**Dry-cleaning gantry robot for ground-mounted solar rows**

**Who needs it and why**
- Our buyer is an integrator equipping one desert solar park. Dust cuts the yield, there is no water on site, and hand sweeping is too slow.
- They want a self-driving gantry that straddles a panel row, sweeps it as it drives along, and collects airborne dust.

**What it must fit**
- Panel tables measure 4.6 m up the slope, tilted 28 to 35 degrees, with the lower edge 0.4 to 0.8 m above ground.
- At most 7.0 m across the row, 3.0 m along it and 5.5 m high, in any working position.
- It changes rows by itself within an 8 m headland.
- Sections must fit a truck deck 2.4 m wide and go together on site with a crane and hand tools.

**Duty**
- 50 m/min along the row.
- 4 hours on one charge, with no engine.
- Slopes of 8 degrees along the row. One wheel may stand 80 mm higher than the others, and every wheel must stay loaded.
- At most 2.8 t, because the aisles are unpaved.

**Environment and safety**
- Outdoors, -20 to +60 °C, with blowing sand.
- The load on the glass must be monitored during work.
- A person at any corner must be able to stop the machine (ISO 13850).

**Business**
- 40 machines a year.
- Build cost of €80,000 each, including bought parts and labour.
- Tables settle and differ, so tilt and height must adjust without tools during a run.

**Design reasoning**

**Reaching a table that changes its tilt**

The machine has to keep a straight cleaning head parallel to a 4.6 m slope while tilt and height change. I hang one brush unit between two lifts, one at each leg. Its pivots are 5.32 m apart. Between 28 and 35 degrees their horizontal distance shrinks from 4.77 to 4.45 m, so two fixed upright rails would need a 320 mm slide in one pivot, right in the dust. Instead I fix the short side's rail and hinge the tall side's rail at its foot, 2,513 mm above ground. It swings as the lifts move, and its head runs between two arched guides. Buffers end the swing at -6 and +28 degrees from its 4.3 degree lean, and limit switches act before them.

A level bridge at full height would make the short leg about 1.9 m taller for nothing. The bridge therefore slopes at 23 degrees, from a joint at 2,500 mm on the short leg to a level top at 4,800 mm.

Each lift is a rope drum on a worm gearbox. The servo gives 4 N m × 80 × 0.6 / 0.0525 m = 3.66 kN of rope pull. I estimate 2.3 kN on the short rope in the lowest working pose and 3.6 kN with both carriages on their lower stops. A load cell at each rope's end shows how much of the brush's weight the glass is carrying.

**Sweeping without water**

One roller would throw the dust ahead of the machine. Two rollers turning in opposite directions keep it between them, under a hood, and their drag along the row largely cancels. They are 300 mm across and 490 mm apart, which leaves 190 mm for an open suction channel 140 mm wide. Four nylon sections of 1,210 mm give 4,840 mm of bristle, about 120 mm beyond the table at each end. Each drive gives 30 N m at 200 rpm, or 630 W.

The backbone is a 180 × 120 × 6 aluminium tube, which also serves as the suction duct. With 274 kg spread over 5.32 m, taken as level, it sags about 5 mm, which the bristles absorb. Sand that settles in the duct slides down to a valve at the low end.

**Four wheels on rough ground**

A rigid frame on four wheels would unload one of them on an 80 mm bump. Each leg therefore stands on a wheel beam through one 50 mm pin, free to rock 4 degrees. With wheels 2,020 mm apart, 80 mm tips one beam by 2.3 degrees and the frame by half of that.

Four spring dampers keep the gantry upright. At 120 N/mm and a lever of 0.71 m they give 4 × 120,000 × 0.71² = 242 kN m/rad, or 4.2 kN m per degree. If 1.5 t sits 2 m above the pins, an 8 degree slope leans the frame about 1.1 degrees. Slope and bump together make about 2.4 degrees; the bump rubbers touch at 2.7. A stop at 0.1 g adds about 0.8 and does reach them.

Skid steering would tear up the aisle and could not correct sideways along a row, so every wheel steers. Turning a standing tyre takes about 0.8 × 5.6 kN × 0.08 m = 0.36 kN m, and the steering drive is rated at 480 N m. The cables run through the slewing ring and limit it to 115 degrees each way.

A drive motor in line with the axle would stick out 318 mm behind its flange and swing through the aisle. I lay it above the tyre and bring the torque down by chain. On 8 degrees, with rolling resistance at a tenth of the weight, each wheel needs 2,300 × 9.81 × (0.139 + 0.1) × 0.27 / 4 = 364 N m. The drive is rated at 410 N m. That makes 410 / 0.0973 m = 4.2 kN in a 16B-1 chain, which breaks at 60 kN.

The wheel hangs on one side of its carrier. The bare 12 mm wall, 240 mm wide, would see 5.6 kN × 126 mm / 5,760 mm³ = 123 MPa standing still. A side force of half the wheel load adds about 200 MPa at the shoulder. That is too close to the yield of S355, so two ribs 118 mm deep turn the leg into a channel.

**Forty a year, and no weldments on the mill**

At this volume and cost I keep to sawn tube, laser-cut plate, folded sheet and turned parts. The frame is mild steel. S355 goes where bending is high, as in the wheel beams, carrier walls and carriages. The rails are extruded aluminium, one section for both lifts. Only the pinion caps get a mould: eight to a machine makes 320 a year, and the shape needs no slides.

Milling whole beams and carriers would cost too much. The slewing rings' recesses are milled in loose plates before welding, and each ring is then bedded in 1 mm of resin that takes up the warp. Lugs for pins are bored on the weldment with a portable bar. Mating flanges are welded on while bolted together, and shims with wide holes or slots close the gaps that remain elsewhere. The main frame tubes are 60 mm wide, which leaves room for bolts beside them.

Gearmotors, sprockets, bearings, slewing rings, dampers, battery and electronics are bought, except one small board that fuses the 24 V supply and switches the lamps. The stock sprockets have their hub on one side, and plain spacers set the chain line.

**Power and cables**

The battery holds 51.2 V × 300 Ah = 15.4 kWh. At a mean draw of 3.8 kW that lasts 4.0 hours. It sits in the short leg's cabinet and slides out on two runners. The controls are in the tall leg's cabinet. Leads to the wheels cross each rocker in a loop of conduit, and a drag chain feeds the brush. Roof fans draw air through filter mats in the doors.

**Building and servicing**

Wheel modules are completed first and bolted under the beams. The V-shaped bases, legs, lifts and cabinets are built on them. On site a crane sets the bridge on the tall leg, the short leg is brought in under its low end, and the brush unit and the cables follow. In service the pinion caps slide off outward for greasing, and a jack screw tightens each chain.

**Check against the brief**

- Table of 4.6 m, 28 to 35 degrees, edge at 0.4 to 0.8 m: met. The lifts reach down to an edge near 0.3 m. At 35 degrees the upper carriage tops out with the edge near 1.05 m, so steeper and higher tables cannot be combined freely.
- Width, length and height: met, at 6.34, 2.71 and 4.82 m over the steered wheel cases and the antennas.
- Headland of 8 m: met; it turns on the spot within 6.7 m.
- Truck deck of 2.4 m: met. The leg frames are 1.64 m wide at their feet, the wheel beams travel lengthwise and are then under 0.7 m wide, and the joints are bolted.
- 50 m/min: met, 64 m/min at 225 degrees/s.
- Four hours: to be tested, and likely missed. At 3.8 kW it takes the whole charge; rolling on the level (1.9 kW), rollers (1.3), blower (0.6) and 24 V supply (0.3) can draw 4.1 kW before losses. Unless the measured mean is well lower, the battery must grow.
- 8 degree slope: not shown. 380 of 410 N m leaves 7%, on an assumed rolling resistance. That is to be tested, soft sand included, and the drive enlarged if it nears 0.12 of the weight.
- 80 mm bump with all wheels loaded: met. The dampers shift about 1.2 kN of a 5.6 kN wheel load, and the 8 degree slope about 1.8 kN, so the lightest wheel keeps some 2.5 kN.
- Mass: met. The sums above take 2.3 t; my part-by-part estimate is 2.4 t of the 2.8 t allowed, which asks 380 N m of each wheel on the slope, against 410 rated. It must be weighed.
- -20 to +60 °C and sand: to be tested, above all the cabinets' temperature. Cooled by outside air, the electronics need ratings above 60 °C, by a heat sum still to be done.
- Dust collection: to be tested. The suction takes only airborne fines; the bristles sweep the sand off.
- Load on the glass: measured by the load cells; the right setting is to be tested.
- Stop from any corner: met in reach, by a button on each outer post, about 1.5 m up. The drives ramp down before torque is cut; conformity with ISO 13850 is to be tested.
- Tilt and height adjusted without tools: met, by the two lifts.
- €80,000: not costed; parts and labour must still be priced. Laser-cut and sawn parts, weldments that need no milling and stock drive parts serve it.

Three weak spots stay open. The lift drives have almost no reserve on the lower stops, so they need stronger servos or a limit that keeps both carriages higher. Within the rockers' 4 degrees, the dampers alone keep the gantry upright along the row; what happens when one breaks must be worked out.

The third is the worst: each lift hangs on one rope with no fall catch, and if it parts, one end of the 274 kg brush drops on whoever is beneath. Safety under the brush is therefore missed. Before release, each carriage must get a second hold that doesn't depend on that rope. I still have to work out whether this is a brake that grips the rail or an arrester with a rope of its own, how far the brush drops before it holds, and whether carriage, rail and hinge bear the jolt. It also needs room beside the winch over the tall rail's whole swing, and must not falsify the load cell's reading. The model still lacks this second hold.

design.py (build123d, millimetres) builds the pieces and their assembly, and ends with product, the parts list, where each made piece names the folder of its shop programs. Its other words: bodies: what moves as one, the first standing still; joins: how the copies of a body hold; joints: a tree, each at 0 in the pose drawn; stops: copies that meet at the end of a range; loops: pins that close a linkage; couples: gears, screws, belts and cables; rolls: how it runs on the floor; springs: their two ends; cables: drawn only; order: each copy with the way it comes from, and how far; show: about six seconds of the product at work; along: threaded on before the wire is fixed; bends: pressed aside as the other moves; yearly: how many are made in a year; spec: the ratings, loads, sizes and flows of such a product; drives: what moves each axis; tools: tool points with their payload; tolerances: datums, sizes and fits that matter, by piece. Part 1 of 7:

FILE: design.py
"""Solar panel cleaning gantry robot. x runs across the panel row toward the tall leg, y along the row, z up."""

import math
from collections import defaultdict, namedtuple

from build123d import *


X, Y, Z = Vector(1, 0, 0), Vector(0, 1, 0), Vector(0, 0, 1)
SIDES = (-1, 1)
ON_BASE = (Align.CENTER, Align.CENTER, Align.MIN)


def sin(a):
    return math.sin(math.radians(a))


def cos(a):
    return math.cos(math.radians(a))


def tan(a):
    return math.tan(math.radians(a))


def heading(dx, dy):
    return math.degrees(math.atan2(dy, dx))


def polar(r, a):
    return r * cos(a), r * sin(a)


def ring(r, count, first=0):
    return [polar(r, first + 360 * k / count) for k in range(count)]


def four(a, b):
    return [(-a, -b), (a, -b), (a, b), (-a, b)]


def around(at, points):
    return [(at[0] + x, at[1] + y) for x, y in points]


def both_sides(half):
    """A closed outline from its half at +x."""
    return [*half, *[(-x, y) for x, y in reversed(half)]]


def frame(at=(0, 0, 0), x=X, z=Z):
    return Plane(at, x_dir=x, z_dir=z).location


def across_x(x, y=0, z=0):
    """For a plate that is drawn in y and z; its thickness runs toward +x."""
    return frame((x, y, z), Y, X)


def across_y(y, x=0, z=0):
    """For a plate that is drawn in x and z; its thickness runs toward -y."""
    return frame((x, y, z), X, -Y)


Member = namedtuple("Member", "section length start end place")


def member(section, a, b, cut_a=None, cut_b=None):
    """A tube whose axis runs from a to b in a plane. Its ends are sawn along lines at the angles cut_a and cut_b, or square."""
    angle = heading(b[0] - a[0], b[1] - a[1])
    start, end = [0 if cut is None else (angle - cut) % 180 - 90 for cut in (cut_a, cut_b)]
    return Member(section, math.dist(a, b), start, end, Location((*a, 0), (0, 0, angle)))


def length_of(section, length):
    return member(section, (0, 0), (length, 0))


# Threads: pitch, and clearance hole
PITCH = {3: 0.5, 4: 0.7, 5: 0.8, 6: 1, 8: 1.25, 10: 1.5, 12: 1.75, 14: 2, 16: 2}
CLEAR = {3: 3.4, 4: 4.5, 5: 5.5, 6: 6.6, 8: 9, 10: 11, 12: 13.5, 14: 15.5, 16: 17.5}
CLINCH = {4: (5.4, 7.9, 2), 6: (8.7, 11, 4)}  # self-clinching nuts: shank and hole, body, height
RIVET_NUT_HOLE, RIVET_NUT_HEAD = 9, 1.5  # M6
GLANDS = {12: (15, 21, 7, 18, 5, 7), 20: (25, 27, 8, 26, 6, 13), 32: (36, 35, 9, 41, 7, 21)}  # across flats, height, thread; nut's flats, height; bore

# Box tubes: depth in the frame's plane, width across it, wall, corner radius
POST, CHORD, STRUT, BRACE = (110, 60, 4, 6), (100, 60, 4, 6), (60, 60, 3, 5), (40, 40, 3, 4)  # walls
CRUSH_SLEEVE = (14, 2.5)  # welded in where an M8 bolt passes through a tube
BEAM, SPINE, CORE = (140, 220, 6, 9), (180, 120, 6, 7), (100, 100, 3, 5)  # walls

# The whole machine
HEIGHT, LEG_X, WHEEL_Y = 4800, 2825, 1010
SPIN_TURN = heading(LEG_X, WHEEL_Y)

# Wheel module, about its steering axis: x along the axle, toward the open side of the rim
TYRE_R, TYRE_W, TREAD, LUGS = 270, 215, 16, 15
WHEEL_BOLTS = ring(70, 5, 90)  # rim 12 x 7, five M14 on 140
RIM_PILOT, RIM_DISC = 95, 6
DECK_Z, DECK_T, DECK_R = 754, 15, 235
CASE_BACK, CASE_FRONT, CASE_HALF, CASE_SIDE_T = -258, 100, 212, 10
WALL_X, WALL_T, SHOULDER_Z = -120, 12, 410
BAND_R, BAND_T = 112, 4
SHOULDER_TOP = SHOULDER_Z + BAND_T
RIB_T, RIB_DEPTH, RIB_TIP, RIB_Z = 6, 118, 18, (340, 450, 580, 600)
SHEET_PLAY = 0.8  # a side, for paint and welding: between the carrier's sides and its hood and cover, with a spacer at each screw
HOOD_Z, HOOD_T, HOOD_FACET = 586, 3, 88
COLLAR_H, COLLAR_T = 42, 3
COLLAR_ARC = 2 * math.degrees(math.asin(CASE_HALF / DECK_R))
COVER_T, COVER_LIP, GASKET_T, GASKET_GAP = 2, 32, 3, 2  # gasket
CASE_EDGE, CASE_RIM_W, CASE_RIM_T = CASE_BACK + GASKET_GAP, 16, 6  # deck, sides and rim end here, under the gasket
CASE_SCREW_R, CASE_HOLE = BAND_R - CASE_RIM_W / 2, 7.5
CASE_SCREWS = [*both_sides([(160, SHOULDER_TOP + CASE_RIM_W / 2), (CASE_SCREW_R, 325)]), *around((0, TYRE_R), [polar(CASE_SCREW_R, a) for a in (210, 270, 330)])]
CASE_DRAIN_X, CASE_DRAIN_D = -228, 12
COVER_SCREWS = [(-241, z) for z in (500, 625, 740)]
HOOD_SCREWS = [(-85, 690), (40, 690)]
CHAIN_PITCH, CHAIN_ROLLER, CHAIN_LINKS = 25.4, 15.88, 50  # ISO 606 16B-1: it breaks at 60 kN, and pulls 4.2 at the rated torque
CHAIN_INSIDE, CHAIN_PLATES, CHAIN_PLATE_H, TOOTH_W = 17, 7.3, 21, 16.2
MOTOR_TEETH, WHEEL_TEETH = 12, 24
MOTOR_HUB, WHEEL_HUB = (69, 40), (110, 50)  # stock sprockets have their hub on one side: its diameter, and the length through the bore
DRIVE_SCREWS, DRIVE_PILOT, DRIVE_SHAFT, DRIVE_KEY = ring(82.5, 4, 45), 110, 40, (12, 8, 70, 5)
DRIVE_X, DRIVE_FLANGE, DRIVE_PILOT_H, DRIVE_SHOULDER, DRIVE_SHAFT_L = WALL_X - WALL_T, 140, 5, 7, 80
DRIVE_SPACER_L = (DRIVE_SHAFT_L - MOTOR_HUB[1]) / 2  # one on each side keeps the sprocket on the middle of its key
CHAIN_X = DRIVE_X - DRIVE_SHOULDER - DRIVE_SPACER_L - MOTOR_HUB[1] + TOOTH_W / 2
CHAIN_TAKE_UP = (-3, 9)  # a jack screw lifts the motor's plate in its slots: 9 takes up 1.5% of wear
MOTOR_PLATE_HALF, MOTOR_PLATE_FOOT, MOTOR_PLATE_T, MOTOR_WINDOW = 100, -95, 12, DRIVE_FLANGE + 4
CLAMP_BOLTS = both_sides([(87, -62), (87, 38)])  # a socket reaches them between the chain and the ribs
JACK_REACH, JACK_FOOT, JACK_R, JACK_T, JACK_GAP, JACK_L = 18, 60, 14, 12, 6, 40  # between the chain's strands
HUB_TAIL, HUB_BACK, HUB_FRONT, HUB_PILOT, HUB_FLANGE_T, SEAL_SLEEVE_D = -158, -150, -30, 110, 14, 70
HUB_SCREWS = ring(71, 6)
BEARING_D, BEARING_OD, BEARING_T, BEARING_CONE, BEARING_CUP = 50, 90, 21.75, 20, 17  # ISO 355 30210
AXLE_SHOULDER, AXLE_SEAL, AXLE_END_D, AXLE_END = -40, 60, 45, -231
AXLE_KEY, AXLE_KEY_TURNS = (14, 9, 56, 5.5), (0, 180)  # two of DIN 6885: width, height, length, depth in the shaft
SHAFT_KEY, SHAFT_THREAD = (8, 7, 50, 4), 20  # DIN 6885, and the depth of the M8 in a shaft's end
MODULE, RING_TEETH, PINION_TEETH, BACKLASH = 4, 100, 18, 0.3
PINION_R, PINION_ANGLE = MODULE * (RING_TEETH + PINION_TEETH) / 2, 142
PINION_Z, PINION_W, PINION_BORE, PINION_RECESS = 776, 37, 25, 9
STEER_SCREWS, STEER_PILOT, STEER_FLANGE_T = ring(50, 4, 45), 80, 16  # screwed on from below; its pinion passes through the pilot's hole
ENCODER_SCREWS, ENCODER_PILOT, ENCODER_SHAFT, ENCODER_FLANGE_T = four(26.2, 26.2), 31.75, 10, 8  # 63.5 mm square flange, screwed on from below
RING_H, RING_RACE, RING_STEP, RING_COUNTERBORE, RING_BORE = 46, 145, 10, 14, 200
INNER_BOLTS, OUTER_BOLTS = ring(120, 8, 22.5), ring(168, 8, 22.5)
INNER_SPIGOT, OUTER_SPIGOT, RING_SEAT, PILOT_PLAY, RING_WAY = 288, 384, 2, 0.1, 192  # each ring sits in a recess that is milled in the loose plate
RING_BED = 1  # resin under and round each ring takes up what the plate warps in welding
GUARD_R, GUARD_T, GUARD_H, GUARD_GAP = 219, 2, 51, 12.8
EAVE_R, CAP_MOUTH_R = 225, 207  # the drum's floor roofs the guard, and the pinion caps reach in under it
GUARD_ARC, GUARD_BACK_ARC = 2 * (PINION_ANGLE - GUARD_GAP), 2 * (180 - PINION_ANGLE - GUARD_GAP)
CAP_R, CAP_WALL, CAP_EAR_T, CAP_DRAFT, CAP_SHUT_OFF = 48, 3, 4, 1, 3
CAP_SCREWS = [polar(56, a) for a in (-60, 60)]
WALL_LEADS = [(-186, 615), (186, 615)]  # cable ways


def sprocket_radius(teeth):
    return CHAIN_PITCH / 2 / sin(180 / teeth)


def chain_centres():
    """The distance between the sprockets at which the chain closes."""
    step, centres = sprocket_radius(MOTOR_TEETH) - sprocket_radius(WHEEL_TEETH), 400
    for _ in range(6):
        a = math.asin(step / centres)
        wrapped = MOTOR_TEETH * (0.5 + a / math.pi) + WHEEL_TEETH * (0.5 - a / math.pi)
        centres = (CHAIN_LINKS - wrapped) * CHAIN_PITCH / 2 / math.cos(a)
    return centres


CHAIN_CENTRES = chain_centres()
DRIVE_Z = TYRE_R + CHAIN_CENTRES
DECK_TOP = DECK_Z + DECK_T
RING_Z = DECK_TOP - RING_SEAT + RING_BED
HOOD_HALF, COVER_HALF = CASE_HALF - SHEET_PLAY, CASE_HALF + CASE_SIDE_T + SHEET_PLAY + COVER_T

# Wheel beam and V base, about the middle of a leg: x outward
DRUM_R, DRUM_T, DRUM_FLOOR_T, DRUM_LID_T, BEAM_INSET = 212, 5, 15, 3, 172
DRUM_Z = RING_Z + RING_STEP + RING_H + RING_BED - RING_SEAT
DRUM_DRAINS = ring(200, 4, 45)  # they also take the screws that hold the floor for milling
BEAM_Z = DRUM_Z + DRUM_FLOOR_T
BEAM_TOP = BEAM_Z + BEAM[0]
LID_Z = BEAM_TOP + 2  # the lid lies on its bar, and presses its gasket from 3 to 2
DRUM_ARC = 360 - 2 * math.degrees(math.asin(BEAM[1] / 2 / (DRUM_R - DRUM_T)))
LID_SCREWS, LID_BAR_T, RADAR_Y, RADAR_H, RADAR_LEAD, STALK_T = [(-180, 0), (180, 0)], 8, 175, 82, 100, 8
RADAR_SCREWS = [(-18, 0), (18, 0)]
CONDUIT_D, CONDUIT_BORE, CONDUIT_Z, BEAM_PORT, ELBOW = 42, 36, 915, 50, (75, 30)  # corrugated conduit, nominal width 36
ELBOW_SCREWS, FITTING_SCREWS, FITTING_L = [(x, y) for x in (-15, 55) for y in (-38, 38)], [(-36, 0), (36, 0)], 40
SADDLE_Y, SADDLE_T, SADDLE_SCREWS = 220, 2, [(0, -38), (0, 38)]
BEAM_VENTS, VENT_D = [(y, 870) for y in (-300, -380, -500)], 10
ROCKER_Z, ROCKER_PIN, ROCKER_RANGE = BEAM_TOP + 48, 50, 4  # the dampers' stroke allows 4 degrees each way
ROCKER_LUG_X, ROCKER_LUG_T, ROCKER_LUG_R, ROCKER_LUG_FOOT = 94, 12, 65, 160
ROCKER_CAP_T, ROCKER_CAP_SCREWS = 5, ring(34, 4)
SLEEVE_D, SLEEVE_HALF, BUSH_D, BUSH_L, BUSH_FLANGE = 80, 88, 60, 40, 5.4
V_HALF, V_T, V_TIP, V_END_T = 95, 6, 720, 10
V_KEEL, V_CHIN, V_SADDLE, V_SHOULDER = (115, 1106), (V_TIP, 1263), (100, 1258), (680, 1364)
V_BOLTS = [(y, z) for y in (-100, 0, 100) for z in (1139, 1213)]
CHEEK_HALF, CHEEK_TOP, CHEEK_T = 125, 1235, 12
SHIM_T = 2  # the gap that is left between two weldments, and packed as found
V_BELLY = member(None, (130, V_KEEL[1] + 4), (V_TIP - 2, V_CHIN[1]))
V_BACK = member(None, (335, 1295), (V_SHOULDER[0], V_SHOULDER[1] - 6))
FORK_X, FORK_T, FORK_TIP = 35, 10, 812
DAMPER_FOOT, DAMPER_HEAD = (717, BEAM_TOP + 30), (775, 1328)
DAMPER_L = math.dist(DAMPER_FOOT, DAMPER_HEAD)
DAMPER_LUG_X, DAMPER_LUG_T, SPRING_FOOT, SPRING_HEAD, SPRING_R, SPRING_WIRE, SPRING_COILS = 17, 8, 45, 85, 35, 13, 8
SPRING_SEAT, DAMPER_TUBE, DAMPER_ROD, BUMP_L = 86, 172, 14, 34
DAMPER_PIN, DAMPER_HOLE, DAMPER_BUSH, DAMPER_PLAY = 12, 12.1, (14, 15), 0.5  # each eye turns in two bushes on a shoulder screw
SHOULDER_THREAD = (3, 16)  # from the shoulder's end
FOOT_Y, FOOT_BOLTS, FLANGE_T = 770, four(72, 24), 10
BEARER_Y, BEARER_L, BEARER_BOLT = 300, 400, 150
BRIDGE_W, CHEEK_SHIM_W = 80, 36  # the bridge over the saddle, under the cabinet's middle
SHOE_Z, SHOE_L, SHOE_H, SHOE_BOLTS = 1225, 120, 90, [(y, z) for y in (-50, 50) for z in (1265, 1297)]

# Legs and truss, in x and z
SIDE_Y = 515  # the middle of each side frame
INSIDE_Y = SIDE_Y - POST[1] / 2
KNEE_Z, TIE_Z, UPPER_TIE_Z, RUNG_Z = 2155, 2275, 3675, (3040, 3730)
SLOPE = 23
UPPER_KINK, LOWER_KINK, SHORT_JOINT_Z = (1870, HEIGHT - CHORD[0] / 2), (1910, 4360), 2500
TALL_JOINT_Z = LOWER_KINK[1]
FLANGE, FLANGE_BOLTS, SEAT_T = (120, 132), four(32, 50), 15
FOOT_Z = V_SHOULDER[1] + 2 * FLANGE_T
SPLAY = heading(KNEE_Z - FOOT_Z, FOOT_Y - SIDE_Y)
INNER_FOOT = (LEG_X - V_HALF - FLANGE_T - 58, SHOE_Z + FLANGE_T)
TALL_INNER_TOP = (2315, TALL_JOINT_Z - CHORD[0] / 2 - 2 * FLANGE_T)
SHORT_INNER_TOP = (2585, SHORT_JOINT_Z - CHORD[0] / 2 - 2 * FLANGE_T)
POST_EDGEWISE = (POST[1], POST[0], *POST[2:])  # the outer posts bend at the knee across their narrow side
TALL_POST = member(POST_EDGEWISE, (SIDE_Y, KNEE_Z), (SIDE_Y, TALL_JOINT_Z - FLANGE_T), SPLAY / 2)
SHORT_POST = member(POST_EDGEWISE, (SIDE_Y, KNEE_Z), (SIDE_Y, SHORT_JOINT_Z - FLANGE_T), SPLAY / 2)
SPLAY_POST = member(POST_EDGEWISE, (FOOT_Y, FOOT_Z), (SIDE_Y, KNEE_Z), 0, SPLAY / 2)
TALL_INNER = member(POST, INNER_FOOT, TALL_INNER_TOP, 0, 0)
SHORT_INNER = member(POST, INNER_FOOT, SHORT_INNER_TOP, 0, 0)
INNER_LEAN = heading(TALL_INNER_TOP[1] - INNER_FOOT[1], INNER_FOOT[0] - TALL_INNER_TOP[0])
POST_FACE = LEG_X - POST[0] / 2


def inner_x(z, off=0):
    """Where the tall inner post, or a line that far outside its axis, passes a height."""
    return INNER_FOOT[0] - (z - INNER_FOOT[1]) * tan(INNER_LEAN) + off / cos(INNER_LEAN)


LOWER_RUNG, UPPER_RUNG = [member(POST, (inner_x(z, POST[0] / 2), z), (POST_FACE, z), 90 + INNER_LEAN) for z in RUNG_Z]
DUCT, DUCT_OFF, DUCT_Z = (60, 40, 3, 4), 20, (2420, 3860)
CABLE_DUCT = member(DUCT, *[(inner_x(z, DUCT_OFF), z) for z in DUCT_Z])
LEG_TIE, TOP_TIE, CROSS_TUBE = [length_of(section, 2 * INSIDE_Y) for section in (POST, CHORD, STRUT)]
CENTRE_POST = length_of(CHORD, UPPER_TIE_Z - TIE_Z - POST[1])
SHIELD_Z, SHIELD_T, SHIELD_FRAME_T, SHIELD_EDGE = (3900, 4280), 2, 6, 15
SHIELD_LOBE_X, SHIELD_LOBE_R, SHIELD_LOBE = 2600, 260, 20
SHIELD_ROWS = [3945 + 105 * k for k in range(4)]
SHIELD_SCREWS = [*[(x, z) for z in SHIELD_ROWS for x in (inner_x(z, POST[0] / 2 + SHIELD_EDGE), POST_FACE - SHIELD_EDGE)],
                 *[(SHIELD_LOBE_X + dx, SHIELD_Z[1] - SHIELD_EDGE) for dx in (-110, 0)], (SHIELD_LOBE_X, SHIELD_Z[0] + SHIELD_EDGE)]
# Mating flanges are welded on while bolted to each other, with legs and truss standing in the jig; shims and slots take up what cooling leaves
SEAT_SHIM_T = 2 * SHIM_T
CHORD_END = POST_FACE - SEAT_T - SEAT_SHIM_T - FLANGE_T
SHORT_KINK = (LOWER_KINK[0] - (LOWER_KINK[1] - SHORT_JOINT_Z) / tan(SLOPE), SHORT_JOINT_Z)
LOWER_CHORD = member(CHORD, SHORT_KINK, LOWER_KINK, 90 + SLOPE / 2, 90 + SLOPE / 2)
LOWER_HEAD = member(CHORD, LOWER_KINK, (CHORD_END, TALL_JOINT_Z), 90 + SLOPE / 2)
LOWER_TAIL = member(CHORD, (-CHORD_END, SHORT_JOINT_Z), SHORT_KINK, None, 90 + SLOPE / 2)


def upper_axis(x):
    return x, UPPER_KINK[1] - (UPPER_KINK[0] - x) * tan(SLOPE)


SPLICE_X = -585
TALL_CORNER = heading(POST[0], CHORD[0])
SHORT_CORNER = heading(POST[0], POST[0] * tan(SLOPE) - CHORD[0] / cos(SLOPE))
UPPER_HEAD = member(CHORD, UPPER_KINK, (LEG_X, UPPER_KINK[1]), 90 + SLOPE / 2, TALL_CORNER)
UPPER_CHORD = member(CHORD, upper_axis(SPLICE_X + FLANGE_T), UPPER_KINK, 90, 90 + SLOPE / 2)
UPPER_TAIL = member(CHORD, upper_axis(-LEG_X), upper_axis(SPLICE_X - FLANGE_T), SHORT_CORNER, 90)
TALL_STUB = member(POST, (LEG_X, TALL_JOINT_Z + FLANGE_T), (LEG_X, UPPER_KINK[1]), None, TALL_CORNER)
SHORT_STUB = member(POST, (-LEG_X, SHORT_JOINT_Z + FLANGE_T), upper_axis(-LEG_X), None, SHORT_CORNER)
SHORT_TIE_Z, KINK_TIE_X, UPRIGHT_X, CORNER_GUSSET = 2730, 1935, 2180, 58
CORNER_PAD, CORNER_PAD_X, CORNER_BOLTS = (96, 64), LEG_X + 5, [(-30, -32), (30, -32)]
STATIONS = (-4720, -2520, -825)  # the cross frames, along the upper chord from its kink
STRUT_CAP_T, STRUT_PAD_T, STRUT_SCREW, STRUT_FLOAT = 10, 12, 50, 5  # tapped pads and slots
STRUT_HEAD = STRUT_CAP_T + SHIM_T + STRUT_PAD_T
CHORD_GAP = (UPPER_KINK[1] - LOWER_KINK[1] + (LOWER_KINK[0] - UPPER_KINK[0]) * tan(SLOPE)) * cos(SLOPE) - CHORD[0]
TRUSS_STRUT = length_of(STRUT, CHORD_GAP - STRUT_HEAD)
UPRIGHT = length_of(STRUT, UPPER_KINK[1] - LOWER_KINK[1] - CHORD[0] - STRUT_HEAD)
CROSS_HIGH, CROSS_LOW = -92, -CHORD[0] / 2 - CHORD_GAP + 36  # below the upper chord's axis
LONG_DIAGONAL, SHORT_DIAGONAL = [member(BRACE, (a + STRUT[0] / 2, 45 - INSIDE_Y), (b - STRUT[0] / 2, INSIDE_Y - 45), 90, 90) for a, b in zip(STATIONS, STATIONS[1:])]
ON_SLOPE = across_y(0, *UPPER_KINK) * Rot(0, 0, SLOPE)
LAMPS, CAMERAS, THERMALS = (-4170, -1320), (-3810, -1590), (-3680, -1720)  # along the upper chord from its kink
LAMP_SCREW, CAMERA_SCREW, THERMAL_SCREW = 112, 58, 40
TRUNK_TIES, LEAD_TIES = [-4300 + 780 * k for k in range(6)], (-4550, -4115, -3975, -3775, -1390, -1275)  # along the chords from the upper kink
TAIL_DUCT_U, HEAD_DUCT_U, LEAD_DUCT_V = (-3545, -2745), (-2530, -1550), (CHORD[0] - DUCT[1]) / 2  # for the lamps' and cameras' leads, on the inside of the upper chords
TAIL_DUCT, HEAD_DUCT = [member(DUCT, (a, 0), (b, 0)) for a, b in (TAIL_DUCT_U, HEAD_DUCT_U)]
STOP_AT, STOP_SCREWS = 100, [(-20, -27), (20, 27)]  # the stop buttons, up the splayed posts
TOP_TIE_X = LEG_X + POST[0] / 2 - CHORD[1] / 2
ANTENNA_PLATE, ANTENNA_PLATE_T, ANTENNA_Y, ANTENNA_Z = 100, 4, 380, HEIGHT - CHORD[3]  # under open sky, beside the two highest ties
ANTENNAS = [(x + s * (CHORD[1] + ANTENNA_PLATE) / 2, s * ANTENNA_Y) for x, s in ((TOP_TIE_X, -1), (KINK_TIE_X, 1))]
AERIAL_AT, AERIAL_STUD, COAX_D, COAX_APART = (ANTENNAS[1][0], -ANTENNA_Y), (20, 18), 5, 6  # for the modem and the remote control

# Lifts, about the middle of a rail: x toward the brush, z along the rail
RAIL, GROOVE_W, GROOVE_DEPTH, RAIL_SCREW_Y, RAIL_SCREW_X = (80, 120), 30.4, 15, 49, 28
RAIL_CAVITY = (64, 76)
SHORT_RAIL_X, SHORT_RAIL_Z = -2545, (285, 2280)
HINGE, HINGE_OFFSET, RAIL_LEAN = (2662, 2513), 94, 4.3
TALL_RAIL_Z = (-120, 1880)  # from the hinge
LOWER_MOUNT_Z, LOWER_MOUNT_SCREWS, UPPER_MOUNT_Z, UPPER_MOUNT_SCREWS = (950, 1250), (975, 1100, 1225), (2130, 2275), (2150, 2225)
MOUNT_T, GUSSET_T, GUSSET_Y = 10, 8, 25
MOUNT_HOLE, MOUNT_FLOAT, RAIL_SHIM_T, RAIL_SHIM_W = 11, 5, 4, 40  # the short rail spans two weldments: wide holes, slots in the upper mount, and 1 to 7 of shims at each row
RAIL_SHOE_SCREWS = (-85, -55, 55, 85)
CARRIAGE_HALF, CARRIAGE_GAP, CARRIAGE_T, CARRIAGE_WEB, FOLLOWER_Z, FOLLOWER_D = 115, 4, 8, 46, 85, 30
CARRIAGE_BACK, SIDE_ROLLER_Y, SIDE_ROLLER_Z = 37, (RAIL[1] + FOLLOWER_D) / 2 + 0.2, 132  # rollers on the rail's sides take the moment of the rope
ROLLER_BAR_W, ROLLER_BAR_T, COLLAR_D, COLLAR_L, ECCENTRIC = 28, 12, 15, 11, 0.5  # the side rollers are set to the rail by their eccentric collars
CARRIAGE_RISE = 50  # the short carriage stands above its pivot, so that all its rollers are on the rail at the lowest
PIVOT_OUT, PIVOT_D, PIVOT_BUSH_D, LUG_R, LUG_Y, LUG_T, EAR_R, EAR_Y, EAR_T = 107, 25, 28, 28, 42, 10, 32, 28, 12
PIN_HEAD, PIN_HEAD_T, PIN_SCREW = 54, 5, 20  # a screw through its head keeps each pivot pin from turning
BUFFER_L, RAIL_STOP_L, RAIL_STOP_T, RAIL_STOP_SCREW = 10, 40, 10, 10
LOWER_PIVOT_Z, UPPER_PIVOT_Z = 1785, 1630
FOLLOWER_REACH = FOLLOWER_Z + FOLLOWER_D / 2
SHORT_TRAVEL = (-1390, 50)  # down to a panel edge of 0.3 m at 41 degrees
TALL_TRAVEL = (-1510, 20)  # down to a panel edge of 0.3 m at 25 degrees
WINCH_RISE, WINCH_SCREWS, WINCH_RAIL_SCREWS, WINCH_PLATE_T, WINCH_FOOT = 90, ring(57.5, 4, 45), (-16, -66), 10, -78
WORM_CENTRES, WORM_HALF, WINCH_SHAFT = 75, 60, 28  # size 075 worm box
ROPE_D, BARREL_D, BARREL_Y, BARREL_W, BARREL_FLANGE, BARREL_HUB = 5, 100, 96, 48, 6, 20  # the last turn lies over the load cell, so the rope runs on within 1 degree
ROPE_R = (BARREL_D + ROPE_D) / 2
ROPE_Y, ROPE_LUG_T, LOAD_CELL_H, LOAD_CELL_STUD, FOLLOWER_STUD = 112, 12, 240, 30, 27
MAST_Z, MAST_T, MAST_X, MAST_Y, MAST_ENDS = 2180, 12, 70, 66, (-40, 88)
GUIDE_R, GUIDE_T, GUIDE_FOOT_T = (2160, 2260), 8, 6
GUIDE_Y = MAST_Y + FOLLOWER_D / 2 + 1
GUIDE_SPACERS, GUIDE_SPACER_R = (93, 105, 117, 123), 2236  # angles about the hinge
SWING = (-6, 28)  # the tall rail between its buffers; the brush's tilts of 25 to 41 degrees take -4 to 27
SWING_STOP_T, SWING_BUFFER_L, SWING_BUFFER_AT, SWING_SWITCH_AT, SWING_SWITCH_D, SWING_SWITCH_TAIL = 10, 20, (-52, 0), (-15, 0), 18, 32
SWING_SWITCH_GAP = 5  # from the switch's face to the mast head as this meets the buffer

# Brush unit: x up the slope from the rollers' lower ends, z square to the plane of their axes
TILT, ROLLER_R, ROLLER_Y, ROLLER_L, SECTIONS, BRISTLE_RINGS = 27.8, 150, 245, 4900, 4, 35
LOWER_PIVOT = (-230, 190)
END_GAP, END_T, SPINE_TOP = 45, 12, 175
ON_BRUSH = Pos(SHORT_RAIL_X + PIVOT_OUT, 0, LOWER_PIVOT_Z) * Rot(0, -TILT, 0) * Pos(-LOWER_PIVOT[0], 0, -LOWER_PIVOT[1])
ON_SHORT_RAIL = Pos(SHORT_RAIL_X, 0, 0)
ON_TALL_RAIL = Pos(HINGE[0], 0, HINGE[1]) * Rot(0, -RAIL_LEAN, 0) * Rot(0, 0, 180) * Pos(HINGE_OFFSET, 0, 0)
UPPER_PIVOT = tuple((ON_BRUSH.inverse() * ON_TALL_RAIL * Pos(PIVOT_OUT, 0, UPPER_PIVOT_Z)).position)[::2]
BRUSH_SPINE = member(SPINE, (-END_GAP, SPINE_TOP - SPINE[0] / 2), (ROLLER_L + END_GAP, SPINE_TOP - SPINE[0] / 2))
SPINE_BOTTOM = SPINE_TOP - SPINE[0]
NOZZLE_START, NOZZLE_CELL, NOZZLE_CELLS, NOZZLE_W, NOZZLE_H, NOZZLE_T, SUCTION_D = 205, 394, 3, 140, 95, 2, 50
BRUSH_HOOD_L, BRUSH_HOOD_T = (ROLLER_L + 2 * END_GAP) / SECTIONS - 1, 2  # hood, nozzle and bristles come in four lengths each
BRUSH_HOOD = [(335, SPINE_TOP), (405, 140), (405, 100)]  # inside: the crown's edge, the eave, the skirt's edge
HOOD_STARTS = [0.5 - END_GAP + k * (BRUSH_HOOD_L + 1) for k in range(SECTIONS)]
HOOD_ROWS, HOOD_SCREW_Y = [BRUSH_HOOD_L / 2 + 400 * k for k in (-1.5, -0.5, 0.5, 1.5)], 35
SENSOR_ROW, SENSOR_REACH, SENSOR_BAR, SENSOR_SCREW, SENSOR_TIE_Y = 283, 520, 20, 14, 420
SENSOR_XS = (HOOD_STARTS[1] + SENSOR_ROW, HOOD_STARTS[2] + HOOD_ROWS[2])
TERMINAL_X, DRAG_FOOT_X, TERMINAL_BOX = HOOD_STARTS[1] + HOOD_ROWS[1], HOOD_STARTS[1] + HOOD_ROWS[2], (175, 100, 60)
SUCTION_X, SUCTION_L, SUCTION_MOUTH = HOOD_STARTS[3] + HOOD_ROWS[0], HOOD_ROWS[2] - HOOD_ROWS[0], 200
SUCTION_SLOT, SUCTION_RIM = (176, 54), 10
COMB_ROWS, COMB_Z, COMB_T, COMB_PITCH = (HOOD_ROWS[0], BRUSH_HOOD_L / 2, HOOD_ROWS[-1]), 114, 2, 65
CORE_CAP_T, RETAINER_T, RETAINER_SCREWS = 10, 3, [(-35, -35), (35, 35)]
ROLLER_FLOAT, FLOAT_SLOT = 8, (7, 0, 21, 3)  # the idle journal slides in its bearing, whose set screw runs in a slot
BRISTLE_L, BRISTLE_PLAY = 1210, 2  # a foam ring takes up what the nylon grows in heat and damp
ROLLER_CORE = member(CORE, (ROLLER_FLOAT + CORE_CAP_T, 0), (ROLLER_L - CORE_CAP_T, 0))
JOURNAL_D, JOURNAL_COLLAR, JOURNAL_END_D, BEARING_BOLT, BEARING_H = 30, 40, 25, 58.5, 40.2  # UCFL206
JOURNAL_FLANGE = 60  # seats the journal square on its cap
ROLLER_DRIVE_L, ROLLER_DRIVE_GAP, TORQUE_PIN, TORQUE_BUSH = 88, 10, (75, 75), (30, 16, 16)  # the drive rides on its journal, held by an arm with a rubber bush
SAND_VALVE_X, SAND_VALVE_SCREWS = 10, four(30, 30)
DRAG_CHAIN = [(-1880, 2788), (-1280, 2910), (-720, 3190), (-400, 3350), (-220, 3345), (-150, 3200), (-225, 3025)]
DRAG_CHAIN_H, DRAG_CHAIN_W, DRAG_PITCH = 46, 72, 75
STRAP_Y, STRAP_W, STRAP_TAIL, STRAP_EYE = -110, 75, 330, 150

# Cabinets, about the middle of the floor: x toward the door
CABINET, CABINET_T, CABINET_Z, DOOR_DEPTH, CABINET_RETURN = (450, 920, 900), 2, 1330, 20, 25
CABINET_SHIFT = {"tall": -35, "short": 30}
CABINET_BACK, CABINET_FRONT = -CABINET[0] / 2, CABINET[0] / 2 - DOOR_DEPTH - 2
CABINET_BOLTS = four(BEARER_BOLT, BEARER_Y)
CABLE_HOLE, SIDE_HOLE = (-176, 426), (-60, 50)
ROOF_GLANDS = {"back": (32, -165, 430), "front": (32, -110, 430), "small": (20, -165, 375)}  # thread and place, on either side
JAMB, JAMB_T, JAMB_H, JAMB_R, JAMB_SEAM = (885, 868), 3, 16, 10, 1
DOOR_SEAL_W, DOOR_SEAL_T, FILTER_MAT = 15, 6, (430, 170, 10)  # the jamb presses 2 into the seal
LOUVRE, LOUVRE_PITCH, LOUVRE_COUNT, LOUVRE_Z = (50, 14, 5), (85, 30), (5, 5), 178
LOCK_AT, LOCK_SLOT, LOCK_SCREWS, HINGE_Z, HINGE_SCREW = (-410, 450), (20, 100), [(0, -44), (0, 44)], (130, 770), 15
HINGE_LEAVES, HINGE_PIN_X, KNUCKLE_R = (CABINET_FRONT - 14, CABINET[0] / 2 - 12), CABINET_FRONT + 1, 4
CAM_AT, DOOR_SWING = (0, 30), 120
TRAY, TRAY_T, TRAY_Z, TRAY_BAR, TRAY_BAR_Z = (780, 400), 6, (230, 670), (20, 15), (30, 870)
TRAY_SCREW_Y, TRAY_SCREW_Z = 340, 180
TRAY_SCREWS = four(TRAY_SCREW_Y, TRAY_SCREW_Z)
TRAY_X = CABINET_BACK + CABINET_T + TRAY_BAR[1]
DRIVER, DRIVER_PLACES = (130, 190, 60), [(y, 50) for y in (-300, -150, 0, 150, 300)]
BUSBAR, BUSBAR_PLACE = (600, 40, 40), (0, -140)
CONTROLS = {"Controller": ((-255, 50), (150, 110, 75), 4), "Safety relay": ((-110, 50), (45, 110, 100), 2), "Navigation computer": ((40, 50), (170, 130, 55), 4),
            "Converter": ((245, 50), (125, 215, 50), 2), "Terminal strip": ((90, -130), (200, 50, 45), 8)}  # place, size and plugs
BOARD, BOARD_CORNER, BOARD_PLACE, BOARD_SCREWS, STANDOFF_H = (120, 80, 1.6), 2, (-100, -115), four(55, 35), 10
BOARD_TERMINALS = {"supply": (53, -14), "computer": (53, 14), "relay": (36, 33), "controller": (-53, 14), "truss": (-53, -14), "drives": (-16, 33)}
BATTERY = (391.2, 810, 400)
JUNCTION, JUNCTION_AT, HANGER_T = (250, 210, 130), (-300, 2490), 6
FAN_AT, FAN_HOLE, FAN_SCREWS = (-152, -200), 100, [(0, -72), (0, 72)]
PORTS, PORT_HOLE, PORT_SCREWS, PORT_DEPTH = {"Isolator": (140, 500), "Charge inlet": (65, 500)}, 50, [(0, -38), (0, 38)], 35  # in the battery cabinet's side
RUNNER = (390, 20, 25)  # the battery slides out on two, over the floor's lip
STAY_ROOT, STAY_TIP, STAY_Z, STAY_H, STAY_LUG_T = (150, -150), (190, 264), 859, 16, 4
STAY_L = math.dist(STAY_ROOT, STAY_TIP)


# Features that many pieces share

def holes(points, d):
    """Round holes in the open sketch."""
    with Locations(*points):
        Circle(d / 2, mode=Mode.SUBTRACT)


def slot(a, b, width, mode=Mode.ADD):
    """A slot from a to b in the open sketch."""
    a, b = Vector(a), Vector(b)
    with Locations((a + b) / 2):
        SlotCenterToCenter((b - a).length, width, rotation=heading(b.X - a.X, b.Y - a.Y), mode=mode)


def outline(points, radius=0):
    """A polygon with rounded corners, as a face."""
    face = Face(Wire.make_polygon(points))
    face = face if face.normal_at().Z > 0 else -face
    return face.fillet_2d(radius, face.vertices()) if radius else face


def facing(at, way):
    """A place whose z points along way."""
    way = Vector(way)
    return frame(at, Y if abs(way.X) > 0.9 else X - way * way.X, way)


def drill(places, d, depth):
    """Holes into the open part, down the z of each place."""
    with Locations(*places):
        Cylinder(d / 2, depth, align=(Align.CENTER, Align.CENTER, Align.MAX), mode=Mode.SUBTRACT)


def tap_blind(places, d, depth):
    """Blind threads, with the core hole three pitches deeper and the drill's point."""
    core, deep = (d - PITCH[d]) / 2, depth + 3 * PITCH[d]
    section = [(0, 0), (d / 2, 0), (d / 2, -depth), (core, -depth), (core, -deep), (0, -deep - core / tan(59))]
    with Locations(*places):
        add(Solid.revolve(Plane.XZ * outline(section), 360, Axis.Z), mode=Mode.SUBTRACT)


def rod(d, z0, z1, at=(0, 0), mode=Mode.ADD):
    """A cylinder along z in the open part."""
    with Locations((*at, z0)):
        Cylinder(d / 2, z1 - z0, align=ON_BASE, mode=mode)


def block(x, y, z, radius=0, mode=Mode.ADD):
    """A block between the given limits in the open part, with its upright edges rounded."""
    face = outline([(x[0], y[0]), (x[1], y[0]), (x[1], y[1]), (x[0], y[1])], radius)
    add(Solid.extrude(Pos(0, 0, z[0]) * face, (0, 0, z[1] - z[0])), mode=mode)


def about(size):
    return -size / 2, size / 2


def section_of(outside, bore=()):
    """Half the section of a turned piece, from (diameter, z) along its outside and along its bore, both with z rising."""
    bore = bore or [(0, outside[0][1]), (0, outside[-1][1])]
    return Plane.XZ * outline([(d / 2, z) for d, z in [*outside, *reversed(bore)]])


def folded(path, t, radius):
    """The section of a bent sheet: path is the side that lies on the right as one walks along it, radius the inside of each bend."""
    path = [Vector(p) for p in path]
    ways = [(b - a).normalized() for a, b in zip(path, path[1:])]
    lefts = [Z.cross(way) for way in ways]
    mitres = [lefts[0], *[(a + b) / (1 + a.dot(b)) for a, b in zip(lefts, lefts[1:])], lefts[-1]]
    other = [p + m * t for p, m in zip(path, mitres)]
    face = outline([*path, *reversed(other)])
    for k in range(1, len(path) - 1):
        inner, outer = (other[k], path[k]) if ways[k - 1].cross(ways[k]).Z > 0 else (path[k], other[k])
        for corner, r in ((inner, radius), (outer, radius + t)):
            face = face.fillet_2d(r, [face.vertices().sort_by_distance(corner)[0]])
    return face


def sawn(m):
    """A box tube along x with its two mitres."""
    depth, width, wall, radius = m.section
    with BuildPart() as tube:
        with BuildSketch(Plane.YZ.offset(-depth)):
            RectangleRounded(depth, width, radius)
            if radius > wall:
                RectangleRounded(depth - 2 * wall, width - 2 * wall, radius - wall, mode=Mode.SUBTRACT)
            else:
                Rectangle(depth - 2 * wall, width - 2 * wall, mode=Mode.SUBTRACT)
        extrude(amount=m.length + 2 * depth)
        split(bisect_by=Plane((0, 0, 0), z_dir=(cos(m.start), -sin(m.start), 0)), keep=Keep.TOP)
        split(bisect_by=Plane((m.length, 0, 0), z_dir=(cos(m.end), -sin(m.end), 0)), keep=Keep.BOTTOM)
    return tube.part


def rolled(radius, t, height, arc):
    """A strip rolled about z to that inside radius; the arc's middle lies on +x."""
    with BuildPart() as strip:
        with BuildSketch(Plane.XZ.rotated((0, 0, -arc / 2))):
            with Locations((radius, 0)):
                Rectangle(t, height, align=(Align.MIN, Align.MIN))
        revolve(axis=Axis.Z, revolution_arc=arc)
    return strip.part


def involute(teeth, thinner):
    """The outline of a spur gear of 20 degrees, with a tooth on +x."""
    pitch = MODULE * teeth / 2
    base, root, tip = pitch * cos(20), pitch - 1.25 * MODULE, pitch + MODULE

    def half_width(r):
        roll = math.acos(min(base / r, 1))
        return math.degrees((math.pi * MODULE / 2 - thinner) / (2 * pitch) + tan(20) - math.radians(20) - math.tan(roll) + roll)

    foot = max(base, root)
    flanks = [(foot, (foot + pitch) / 2, pitch), (pitch, (pitch + tip) / 2, tip)] if base > root else [(foot, pitch, tip)]
    edges = []
    for k in range(teeth):
        at = 360 * k / teeth
        for side in (-1, 1):
            edges += [Edge.make_three_point_arc(*[polar(r, at + side * half_width(r)) for r in radii]) for radii in flanks]
            if base > root:
                edges.append(Edge.make_line(polar(root, at + side * half_width(foot)), polar(foot, at + side * half_width(foot))))
        edges.append(Edge.make_three_point_arc(*[polar(tip, at + side * half_width(tip)) for side in (-1, 0, 1)]))
        edges.append(Edge.make_three_point_arc(*[polar(root, at + 180 / teeth + side * (180 / teeth - half_width(foot))) for side in (-1, 0, 1)]))
    face = Face(Wire.combine(edges)[0])
    face = face if face.normal_at().Z > 0 else -face
    return face.fillet_2d(0.5 * MODULE, [v for v in face.vertices() if abs(Vector(v).length - root) < 1e-6]) if base > root else face


def keyway_in_shaft(key, d, z):
    """A closed keyway on the +x side of a shaft along z, about that height."""
    width, _, length, depth = key
    add(key_place(key, d, z) * parallel_key((width, depth + 1, length)), mode=Mode.SUBTRACT)


def keyway_in_hub(key, d, z):
    width, height, _, depth = key
    block((0, d / 2 + height - depth + 0.3), about(width), z, mode=Mode.SUBTRACT)


def key_place(key, d, z):
    return frame((d / 2 - key[3], 0, z), Z, X)


def lug_outline(foot, reach, radius):
    """A lug with its eye at the origin, whose foot of that width lies on y = -reach."""
    corner = Vector(foot / 2, -reach)
    touch = Vector(*polar(radius, heading(corner.X, corner.Y) + math.degrees(math.acos(radius / corner.length))))
    flip = lambda p: Vector(-p.X, p.Y)
    return Face(Wire([Edge.make_line(flip(corner), corner), Edge.make_line(corner, touch), Edge.make_three_point_arc(touch, (0, radius), flip(touch)), Edge.make_line(flip(touch), flip(corner))]))


# Standard fasteners

HEX = {8: (13, 5.3, 6.8), 10: (16, 6.4, 8.4), 12: (18, 7.5, 10.8), 14: (21, 8.8, 12.8)}  # across flats, head, nut
SOCKET = {3: (5.5, 2.5), 4: (7, 3), 5: (8.5, 4), 6: (10, 5), 8: (13, 6), 10: (16, 8), 12: (18, 10)}  # head, key
BUTTON = {4: (7.6, 2.2, 2.5), 6: (10.5, 3.3, 4), 8: (14, 4.4, 5)}  # head, height, key


def hexagon_bolt(d, length):
    with BuildPart() as bolt:
        with BuildSketch():
            RegularPolygon(HEX[d][0] / 2, 6, major_radius=False)
        extrude(amount=HEX[d][1])
        rod(d, -length, 0)
    return bolt.part


def hexagon_nut(d):
    with BuildPart() as nut:
        with BuildSketch():
            RegularPolygon(HEX[d][0] / 2, 6, major_radius=False)
            Circle(d / 2, mode=Mode.SUBTRACT)
        extrude(amount=HEX[d][2])
    return nut.part


def lock_nut(d):
    """With a nylon insert."""
    flats, _, high = HEX[d]
    with BuildPart() as nut:
        add(hexagon_nut(d))
        revolve(section_of([(0.94 * flats, high), (0.8 * flats, high + 0.3 * d)], [(d, high), (d, high + 0.3 * d)]), Axis.Z)
    return nut.part


def clinch_nut(d):
    shank, body, high = CLINCH[d]
    with BuildPart() as nut:
        revolve(section_of([(shank, -0.9), (shank, 0), (body, 0), (body, high)], [(d, -0.9), (d, high)]), Axis.Z)
    return nut.part


def make_rivet_nut():
    """The collar that folds behind the wall when it is set is left out."""
    with BuildPart() as nut:
        revolve(section_of([(RIVET_NUT_HOLE - 0.8, -16.5), (RIVET_NUT_HOLE, -16), (RIVET_NUT_HOLE, 0), (13, 0), (13, RIVET_NUT_HEAD)], [(6, -16.5), (6, -10), (7.2, -10), (7.2, RIVET_NUT_HEAD)]), Axis.Z)
    return nut.part


def washer(outside, bore, t):
    with BuildPart() as disc:
        with BuildSketch():
            Circle(outside / 2)
            holes([(0, 0)], bore)
        extrude(amount=t)
    return disc.part


def make_motor_washer():
    return washer(20, 10.5, 2)


def make_clamp_washer():
    return washer(24, 13, 2.5)


def make_damper_washer():
    return washer(20, 10.5, 2)


def make_strut_washer():
    return washer(20, 10.5, 2)


def make_seat_washer():
    return washer(24, 13, 2.5)


def make_large_washer():
    return washer(24, 8.4, 2)


def make_sheet_spacer():
    return washer(18, CLEAR[6], SHEET_PLAY)


def cable_gland(d, ways=()):
    """Body, seals and dome nut in one; the thread points to -z. ways: diameter and x of each hole, in a seal for several cables."""
    flats, high, thread, _, _, bore = GLANDS[d]
    with BuildPart() as gland:
        with BuildSketch():
            RegularPolygon(flats / 2, 6, major_radius=False)
        extrude(amount=0.64 * high)
        revolve(section_of([(d, -thread), (d, 0), (0.96 * flats, 0), (0.96 * flats, 0.75 * high), (0.85 * flats, 0.92 * high), (bore + 2, high)]), Axis.Z)
        for hole, x in ways or [(bore, 0)]:
            rod(hole, -thread, high, at=(x, 0), mode=Mode.SUBTRACT)
    return gland.part


def make_aerial_gland():
    return cable_gland(20, [(COAX_D + 0.2, x) for x in about(COAX_APART)])


def gland_nut(d):
    flats, high = GLANDS[d][3:5]
    with BuildPart() as nut:
        with BuildSketch():
            RegularPolygon(flats / 2, 6, major_radius=False)
            Circle(d / 2, mode=Mode.SUBTRACT)
        extrude(amount=high)
    return nut.part


def cap_screw(d, length):
    with BuildPart() as screw:
        rod(SOCKET[d][0], 0, d)
        rod(d, -length, 0)
        with BuildSketch(Plane.XY.offset(d)):
            RegularPolygon(SOCKET[d][1] / 2, 6, major_radius=False)
        extrude(amount=-0.55 * d, mode=Mode.SUBTRACT)
    return screw.part


def button_screw(d, length):
    head, high, key = BUTTON[d]
    with BuildPart() as screw:
        revolve(section_of([(d, -length), (d, 0), (head, 0), (head, 0.25 * high), (0.8 * head, 0.7 * high), (0.5 * head, high)]), Axis.Z)
        with BuildSketch(Plane.XY.offset(high)):
            RegularPolygon(key / 2, 6, major_radius=False)
        extrude(amount=-0.6 * high, mode=Mode.SUBTRACT)
    return screw.part


def make_case_screw():
    return button_screw(6, 12)


def shoulder_screw(length):
    """ISO 7379: a ground shoulder of 12, and a thread of M10."""
    with BuildPart() as screw:
        revolve(section_of([(10, -length - SHOULDER_THREAD[1]), (10, -length - SHOULDER_THREAD[0]), (7.9, -length - SHOULDER_THREAD[0]), (7.9, -length), (DAMPER_PIN - 0.03, -length), (DAMPER_PIN - 0.03, 0), (18, 0), (18, 8)]), Axis.Z)
        with BuildSketch(Plane.XY.offset(8)):
            RegularPolygon(3, 6, major_radius=False)
        extrude(amount=-4.9, mode=Mode.SUBTRACT)
    return screw.part


def set_screw(d, length):
    with BuildPart() as screw:
        revolve(section_of([(d - 1.2, -length), (d, 0.6 - length), (d, 0)]), Axis.Z)
        with BuildSketch():
            RegularPolygon(d / 4, 6, major_radius=False)
        extrude(amount=-2, mode=Mode.SUBTRACT)
    return screw.part


def parallel_key(key):
    with BuildPart() as part:
        with BuildSketch():
            SlotOverall(key[2], key[0])
        extrude(amount=key[1])
    return part.part


def make_axle_key():
    return parallel_key(AXLE_KEY)


def make_shaft_key():
    return parallel_key(SHAFT_KEY)


def make_shaft_washer():
    return washer(40, CLEAR[8], 3)


# Wheel module

def make_carrier_deck():
    with BuildPart() as deck:
        with BuildSketch():
            add(outline([(CASE_EDGE, -CASE_HALF - CASE_SIDE_T), (CASE_FRONT, -CASE_HALF - CASE_SIDE_T), (CASE_FRONT, CASE_HALF + CASE_SIDE_T), (CASE_EDGE, CASE_HALF + CASE_SIDE_T)]))
            Circle(DECK_R)
            Circle(RING_WAY / 2, mode=Mode.SUBTRACT)  # the cables drop through the slewing ring
            holes(INNER_BOLTS, 12)
            for angle, pilot, screws, d in ((-PINION_ANGLE, STEER_PILOT, STEER_SCREWS, 6), (PINION_ANGLE, ENCODER_PILOT, ENCODER_SCREWS, 5)):
                with Locations(polar(PINION_R, angle)):
                    Circle((pilot + PILOT_PLAY) / 2, mode=Mode.SUBTRACT)
                    holes(screws, d)
                with Locations(Location(polar(PINION_R, angle), angle)):
                    holes(CAP_SCREWS, 4)
        extrude(amount=DECK_T)
        rod(INNER_SPIGOT + 2 * RING_BED, DECK_T - RING_SEAT, DECK_T, mode=Mode.SUBTRACT)
    return deck.part

def make_carrier_wall():
    leg, shoulder = BAND_R + 2 * BAND_T, SHOULDER_Z - BAND_T
    with BuildPart() as wall:
        with BuildSketch():
            add(outline(both_sides([(leg, TYRE_R), (leg, shoulder), (CASE_HALF, shoulder), (CASE_HALF, DECK_Z)])))
            with Locations((0, TYRE_R)):
                Circle(leg)
                Circle(HUB_PILOT / 2 + 0.15, mode=Mode.SUBTRACT)
                holes(HUB_SCREWS, 10)
            with Locations((0, DRIVE_Z)):
                add(outline(both_sides([(MOTOR_WINDOW / 2, CHAIN_TAKE_UP[0] - MOTOR_WINDOW / 2), (MOTOR_WINDOW / 2, MOTOR_WINDOW)]), 12), mode=Mode.SUBTRACT)
                holes(CLAMP_BOLTS, 12)
            holes(WALL_LEADS, 28)
        extrude(amount=WALL_T)
    return wall.part


def make_motor_plate():
    """Carries the drive over the wall's window, about its axis. Four bolts clamp it, and the jack screw under its toe takes the chain's pull."""
    with BuildPart() as plate:
        with BuildSketch():
            add(outline(both_sides([(MOTOR_PLATE_HALF, MOTOR_PLATE_FOOT), (MOTOR_PLATE_HALF, DRIVE_FLANGE / 2 - 15), (MOTOR_PLATE_HALF - 15, DRIVE_FLANGE / 2)]), 6))
            holes([(0, 0)], DRIVE_PILOT + 0.4)
            holes(DRIVE_SCREWS, CLEAR[10])
            for x, y in CLAMP_BOLTS:
                slot((x, y - CHAIN_TAKE_UP[1]), (x, y - CHAIN_TAKE_UP[0]), CLEAR[12], Mode.SUBTRACT)
        extrude(amount=MOTOR_PLATE_T)
    return plate.part


def make_jack_toe():
    """Welded on the motor plate's lower edge, about the jack screw."""
    with BuildPart() as toe:
        with BuildSketch():
            add(lug_outline(JACK_FOOT, JACK_REACH - MOTOR_PLATE_T, JACK_R))
        extrude(amount=JACK_T)
    return toe.part


def make_jack_lug():
    """Welded on the wall, and tapped for the jack screw."""
    with BuildPart() as lug:
        with BuildSketch():
            add(lug_outline(JACK_FOOT, JACK_REACH, JACK_R))
            holes([(0, 0)], 10)
        extrude(amount=JACK_T)
    return lug.part


def make_carrier_side():
    with BuildPart() as side:
        with BuildSketch():
            add(outline([(CASE_EDGE, SHOULDER_Z - BAND_T), (WALL_X, SHOULDER_Z - BAND_T), (WALL_X, HOOD_Z), (40, HOOD_Z), (CASE_FRONT, 670), (CASE_FRONT, DECK_Z), (CASE_EDGE, DECK_Z)]))
            holes(COVER_SCREWS, 6)
            holes(HOOD_SCREWS, CLEAR[6])
        extrude(amount=CASE_SIDE_T)
    return side.part


def make_carrier_rib():
    """Laps a leg of the chain case band and runs on up the wall, so that the wheel's leg stays a channel across its shoulder."""
    root = WALL_X - WALL_T
    with BuildPart() as rib:
        with BuildSketch():
            add(outline([(root, RIB_Z[-1]), (root, RIB_Z[0]), *[(root - depth, z) for depth, z in zip((RIB_DEPTH, RIB_DEPTH, RIB_TIP, RIB_TIP), RIB_Z)]]))
        extrude(amount=RIB_T)
    return rib.part


def make_chain_case_band():
    """Closes the chain case between wall and cover; its shoulders lie on z = 0."""
    drop, outer = SHOULDER_Z - TYRE_R, BAND_R + BAND_T
    with BuildPart() as band:
        with BuildSketch(Plane.XZ):
            add(folded([(-CASE_HALF, 0), (-outer, 0), (-outer, -drop)], BAND_T, 5))
            add(folded([(outer, -drop), (outer, 0), (CASE_HALF, 0)], BAND_T, 5))
            with BuildLine():
                CenterArc((0, -drop), outer, 180, 180)
                CenterArc((0, -drop), BAND_R, 180, 180)
                Line((-outer, -drop), (-BAND_R, -drop))
                Line((outer, -drop), (BAND_R, -drop))
            make_face()
        extrude(amount=WALL_X - WALL_T - CASE_BACK)
        drill([facing((0, CASE_BACK - CASE_DRAIN_X, -drop - outer), -Z)], CASE_DRAIN_D, 2 * BAND_T)
    return band.part


def case_frame(half, top, inset=0):
    """The edge of the chain case inside its band, out to half and up to top, in the open sketch."""
    radius, shoulder, inner = BAND_R - inset, SHOULDER_TOP + inset, BAND_R - CASE_RIM_W
    face = outline(both_sides([(radius, TYRE_R), (radius, shoulder), (half, shoulder), (half, top)]))
    add(face.fillet_2d(5 + BAND_T + inset, [face.vertices().sort_by_distance((s * radius, shoulder, 0))[0] for s in SIDES]))
    with Locations((0, TYRE_R)):
        Circle(radius)
        Circle(inner, mode=Mode.SUBTRACT)
    add(outline(both_sides([(inner, TYRE_R), (inner, SHOULDER_TOP + CASE_RIM_W), (CASE_HALF, SHOULDER_TOP + CASE_RIM_W), (CASE_HALF, DECK_Z)])), mode=Mode.SUBTRACT)


def make_case_rim():
    """Welded inside the band, and tapped for the cover's tongue."""
    with BuildPart() as rim:
        with BuildSketch():
            case_frame(CASE_HALF, SHOULDER_TOP + CASE_RIM_W)
            holes(CASE_SCREWS, 6)
        extrude(amount=CASE_RIM_T)
    return rim.part


def make_case_drain():
    """Its lips let water out of the chain case, and no dust in. Its ribs are drawn as pressed flat."""
    with BuildPart() as drain:
        revolve(section_of([(CASE_DRAIN_D - 0.5, -BAND_T), (CASE_DRAIN_D + 0.3, 0.5 - BAND_T), (CASE_DRAIN_D + 0.3, 0), (17, 0), (17, 2), (CASE_DRAIN_D, 2), (CASE_DRAIN_D, 3)]), Axis.Z)
        rod(CASE_DRAIN_D - 4, -BAND_T, 3, mode=Mode.SUBTRACT)
        for d, lips, mode in ((CASE_DRAIN_D, (13, 2.5), Mode.ADD), (CASE_DRAIN_D - 4, (10, 0.3), Mode.SUBTRACT)):
            with BuildSketch(Plane.XY.offset(3)):
                Circle(d / 2)
            with BuildSketch(Plane.XY.offset(12)):
                Ellipse(lips[0] / 2, lips[1] / 2)
            loft(mode=mode)
    return drain.part


def make_carrier_collar():
    return rolled(DECK_R - COLLAR_T, COLLAR_T, COLLAR_H, COLLAR_ARC)


def make_ring_guard():
    return rolled(GUARD_R, GUARD_T, GUARD_H, GUARD_ARC)


def make_ring_guard_back():
    return rolled(GUARD_R, GUARD_T, GUARD_H, GUARD_BACK_ARC)


def make_motor_hood():
    """Five facets round the drive motor; the front one lies on z = 0."""
    slant, deep = CASE_HALF - HOOD_FACET, CASE_HALF - WALL_X
    with BuildPart() as hood:
        with BuildSketch(Plane.XZ):
            add(folded([(-HOOD_HALF, deep), (-HOOD_HALF, slant), (-HOOD_FACET, 0), (HOOD_FACET, 0), (HOOD_HALF, slant), (HOOD_HALF, deep)], HOOD_T, 4))
        extrude(amount=DECK_Z - HOOD_Z - HOOD_T)
        drill([facing((s * HOOD_HALF, z - DECK_Z, CASE_HALF - x), X * s) for s in (-1, 1) for x, z in HOOD_SCREWS], CLINCH[6][0], HOOD_T)
    return hood.part


def make_motor_hood_floor():
    with BuildPart() as floor:
        with BuildSketch():
            add(outline([(WALL_X, -HOOD_HALF), (HOOD_FACET, -HOOD_HALF), (CASE_HALF, -HOOD_FACET), (CASE_HALF, HOOD_FACET), (HOOD_FACET, HOOD_HALF), (WALL_X, HOOD_HALF)], 7))
            holes([(150, 120)], 7)  # drain
        extrude(amount=HOOD_T)
    return floor.part


def make_carrier_cover():
    """Its outside lies on z = 0, the lips reach over the carrier's sides."""
    half, leg = COVER_HALF, BAND_R + BAND_T
    with BuildPart() as cover:
        with BuildSketch(Plane.XZ.offset(-DECK_TOP)):
            add(folded([(-half, COVER_LIP), (-half, 0), (half, 0), (half, COVER_LIP)], COVER_T, 2))
        extrude(amount=DECK_TOP - SHOULDER_Z + BAND_T)
        with BuildSketch():
            add(outline([(-leg, TYRE_R), (leg, TYRE_R), (leg, SHOULDER_Z), (-leg, SHOULDER_Z)]))
            with Locations((0, TYRE_R)):
                Circle(leg)
        extrude(amount=COVER_T)
        drill([facing((s * half, z, x - CASE_BACK + COVER_T), X * s) for s in (-1, 1) for x, z in COVER_SCREWS], CLEAR[6], COVER_T)
        drill([Pos(y, z, COVER_T) for y, z in CASE_SCREWS], CASE_HOLE, COVER_T)
    return cover.part


def make_cover_gasket():
    """Seals the chain case all round. The cover presses it from 3 to 2, and then lies on the band's edge."""
    with BuildPart() as gasket:
        with BuildSketch():
            case_frame(CASE_HALF + CASE_SIDE_T - 2, DECK_TOP - 2, 0.5)
            holes(CASE_SCREWS, CASE_HOLE)
        extrude(amount=GASKET_T)
    return gasket.part


def cap_form(inset=0):
    """The pinion cap's outside, or with an inset its hollow, about the pinion's axis. Its straight sides are open toward the steering axis at -x, so it slides off past the pinion."""
    radius, height, guard = CAP_R - inset, GUARD_H - inset, CAP_MOUTH_R
    with BuildPart() as form:
        with BuildSketch():
            slot((-CAP_R, 0), (0, 0), 2 * radius)
        extrude(amount=height, taper=CAP_DRAFT)
        fillet(form.edges().group_by(Axis.Z)[-1], 4.5 - inset)
        if not inset:
            with BuildSketch():
                for x, y in CAP_SCREWS:
                    slot((0.8 * x, 0.8 * y), (x, y), 13)
            extrude(amount=CAP_EAR_T, taper=CAP_DRAFT)
        with Locations((-PINION_R, 0)):
            Cone(guard, guard + GUARD_H * tan(CAP_SHUT_OFF), GUARD_H, align=ON_BASE, mode=Mode.SUBTRACT)
    return form.part


def make_pinion_cap():
    with BuildPart() as cap:
        add(cap_form())
        add(cap_form(CAP_WALL), mode=Mode.SUBTRACT)
        drill([Pos(x, y, CAP_EAR_T) for x, y in CAP_SCREWS], CLEAR[4], CAP_EAR_T)
    return cap.part


def make_ring_seal():
    """Hangs under the drum's floor; its lip is drawn 0.4 into the guard and the pinion caps, which it wipes."""
    lip = DECK_TOP + GUARD_H - DRUM_Z - 0.4
    with BuildPart() as seal:
        revolve(Plane.XZ * outline([(GUARD_R - 7, 0), (GUARD_R + 3, 0), (GUARD_R + 3, lip), (GUARD_R - 1, lip), (GUARD_R - 3, -1.5), (GUARD_R - 7, -1.5)]), Axis.Z)
    return seal.part


HUB_CUP = (HUB_BACK + BEARING_T, AXLE_SHOULDER - BEARING_T)
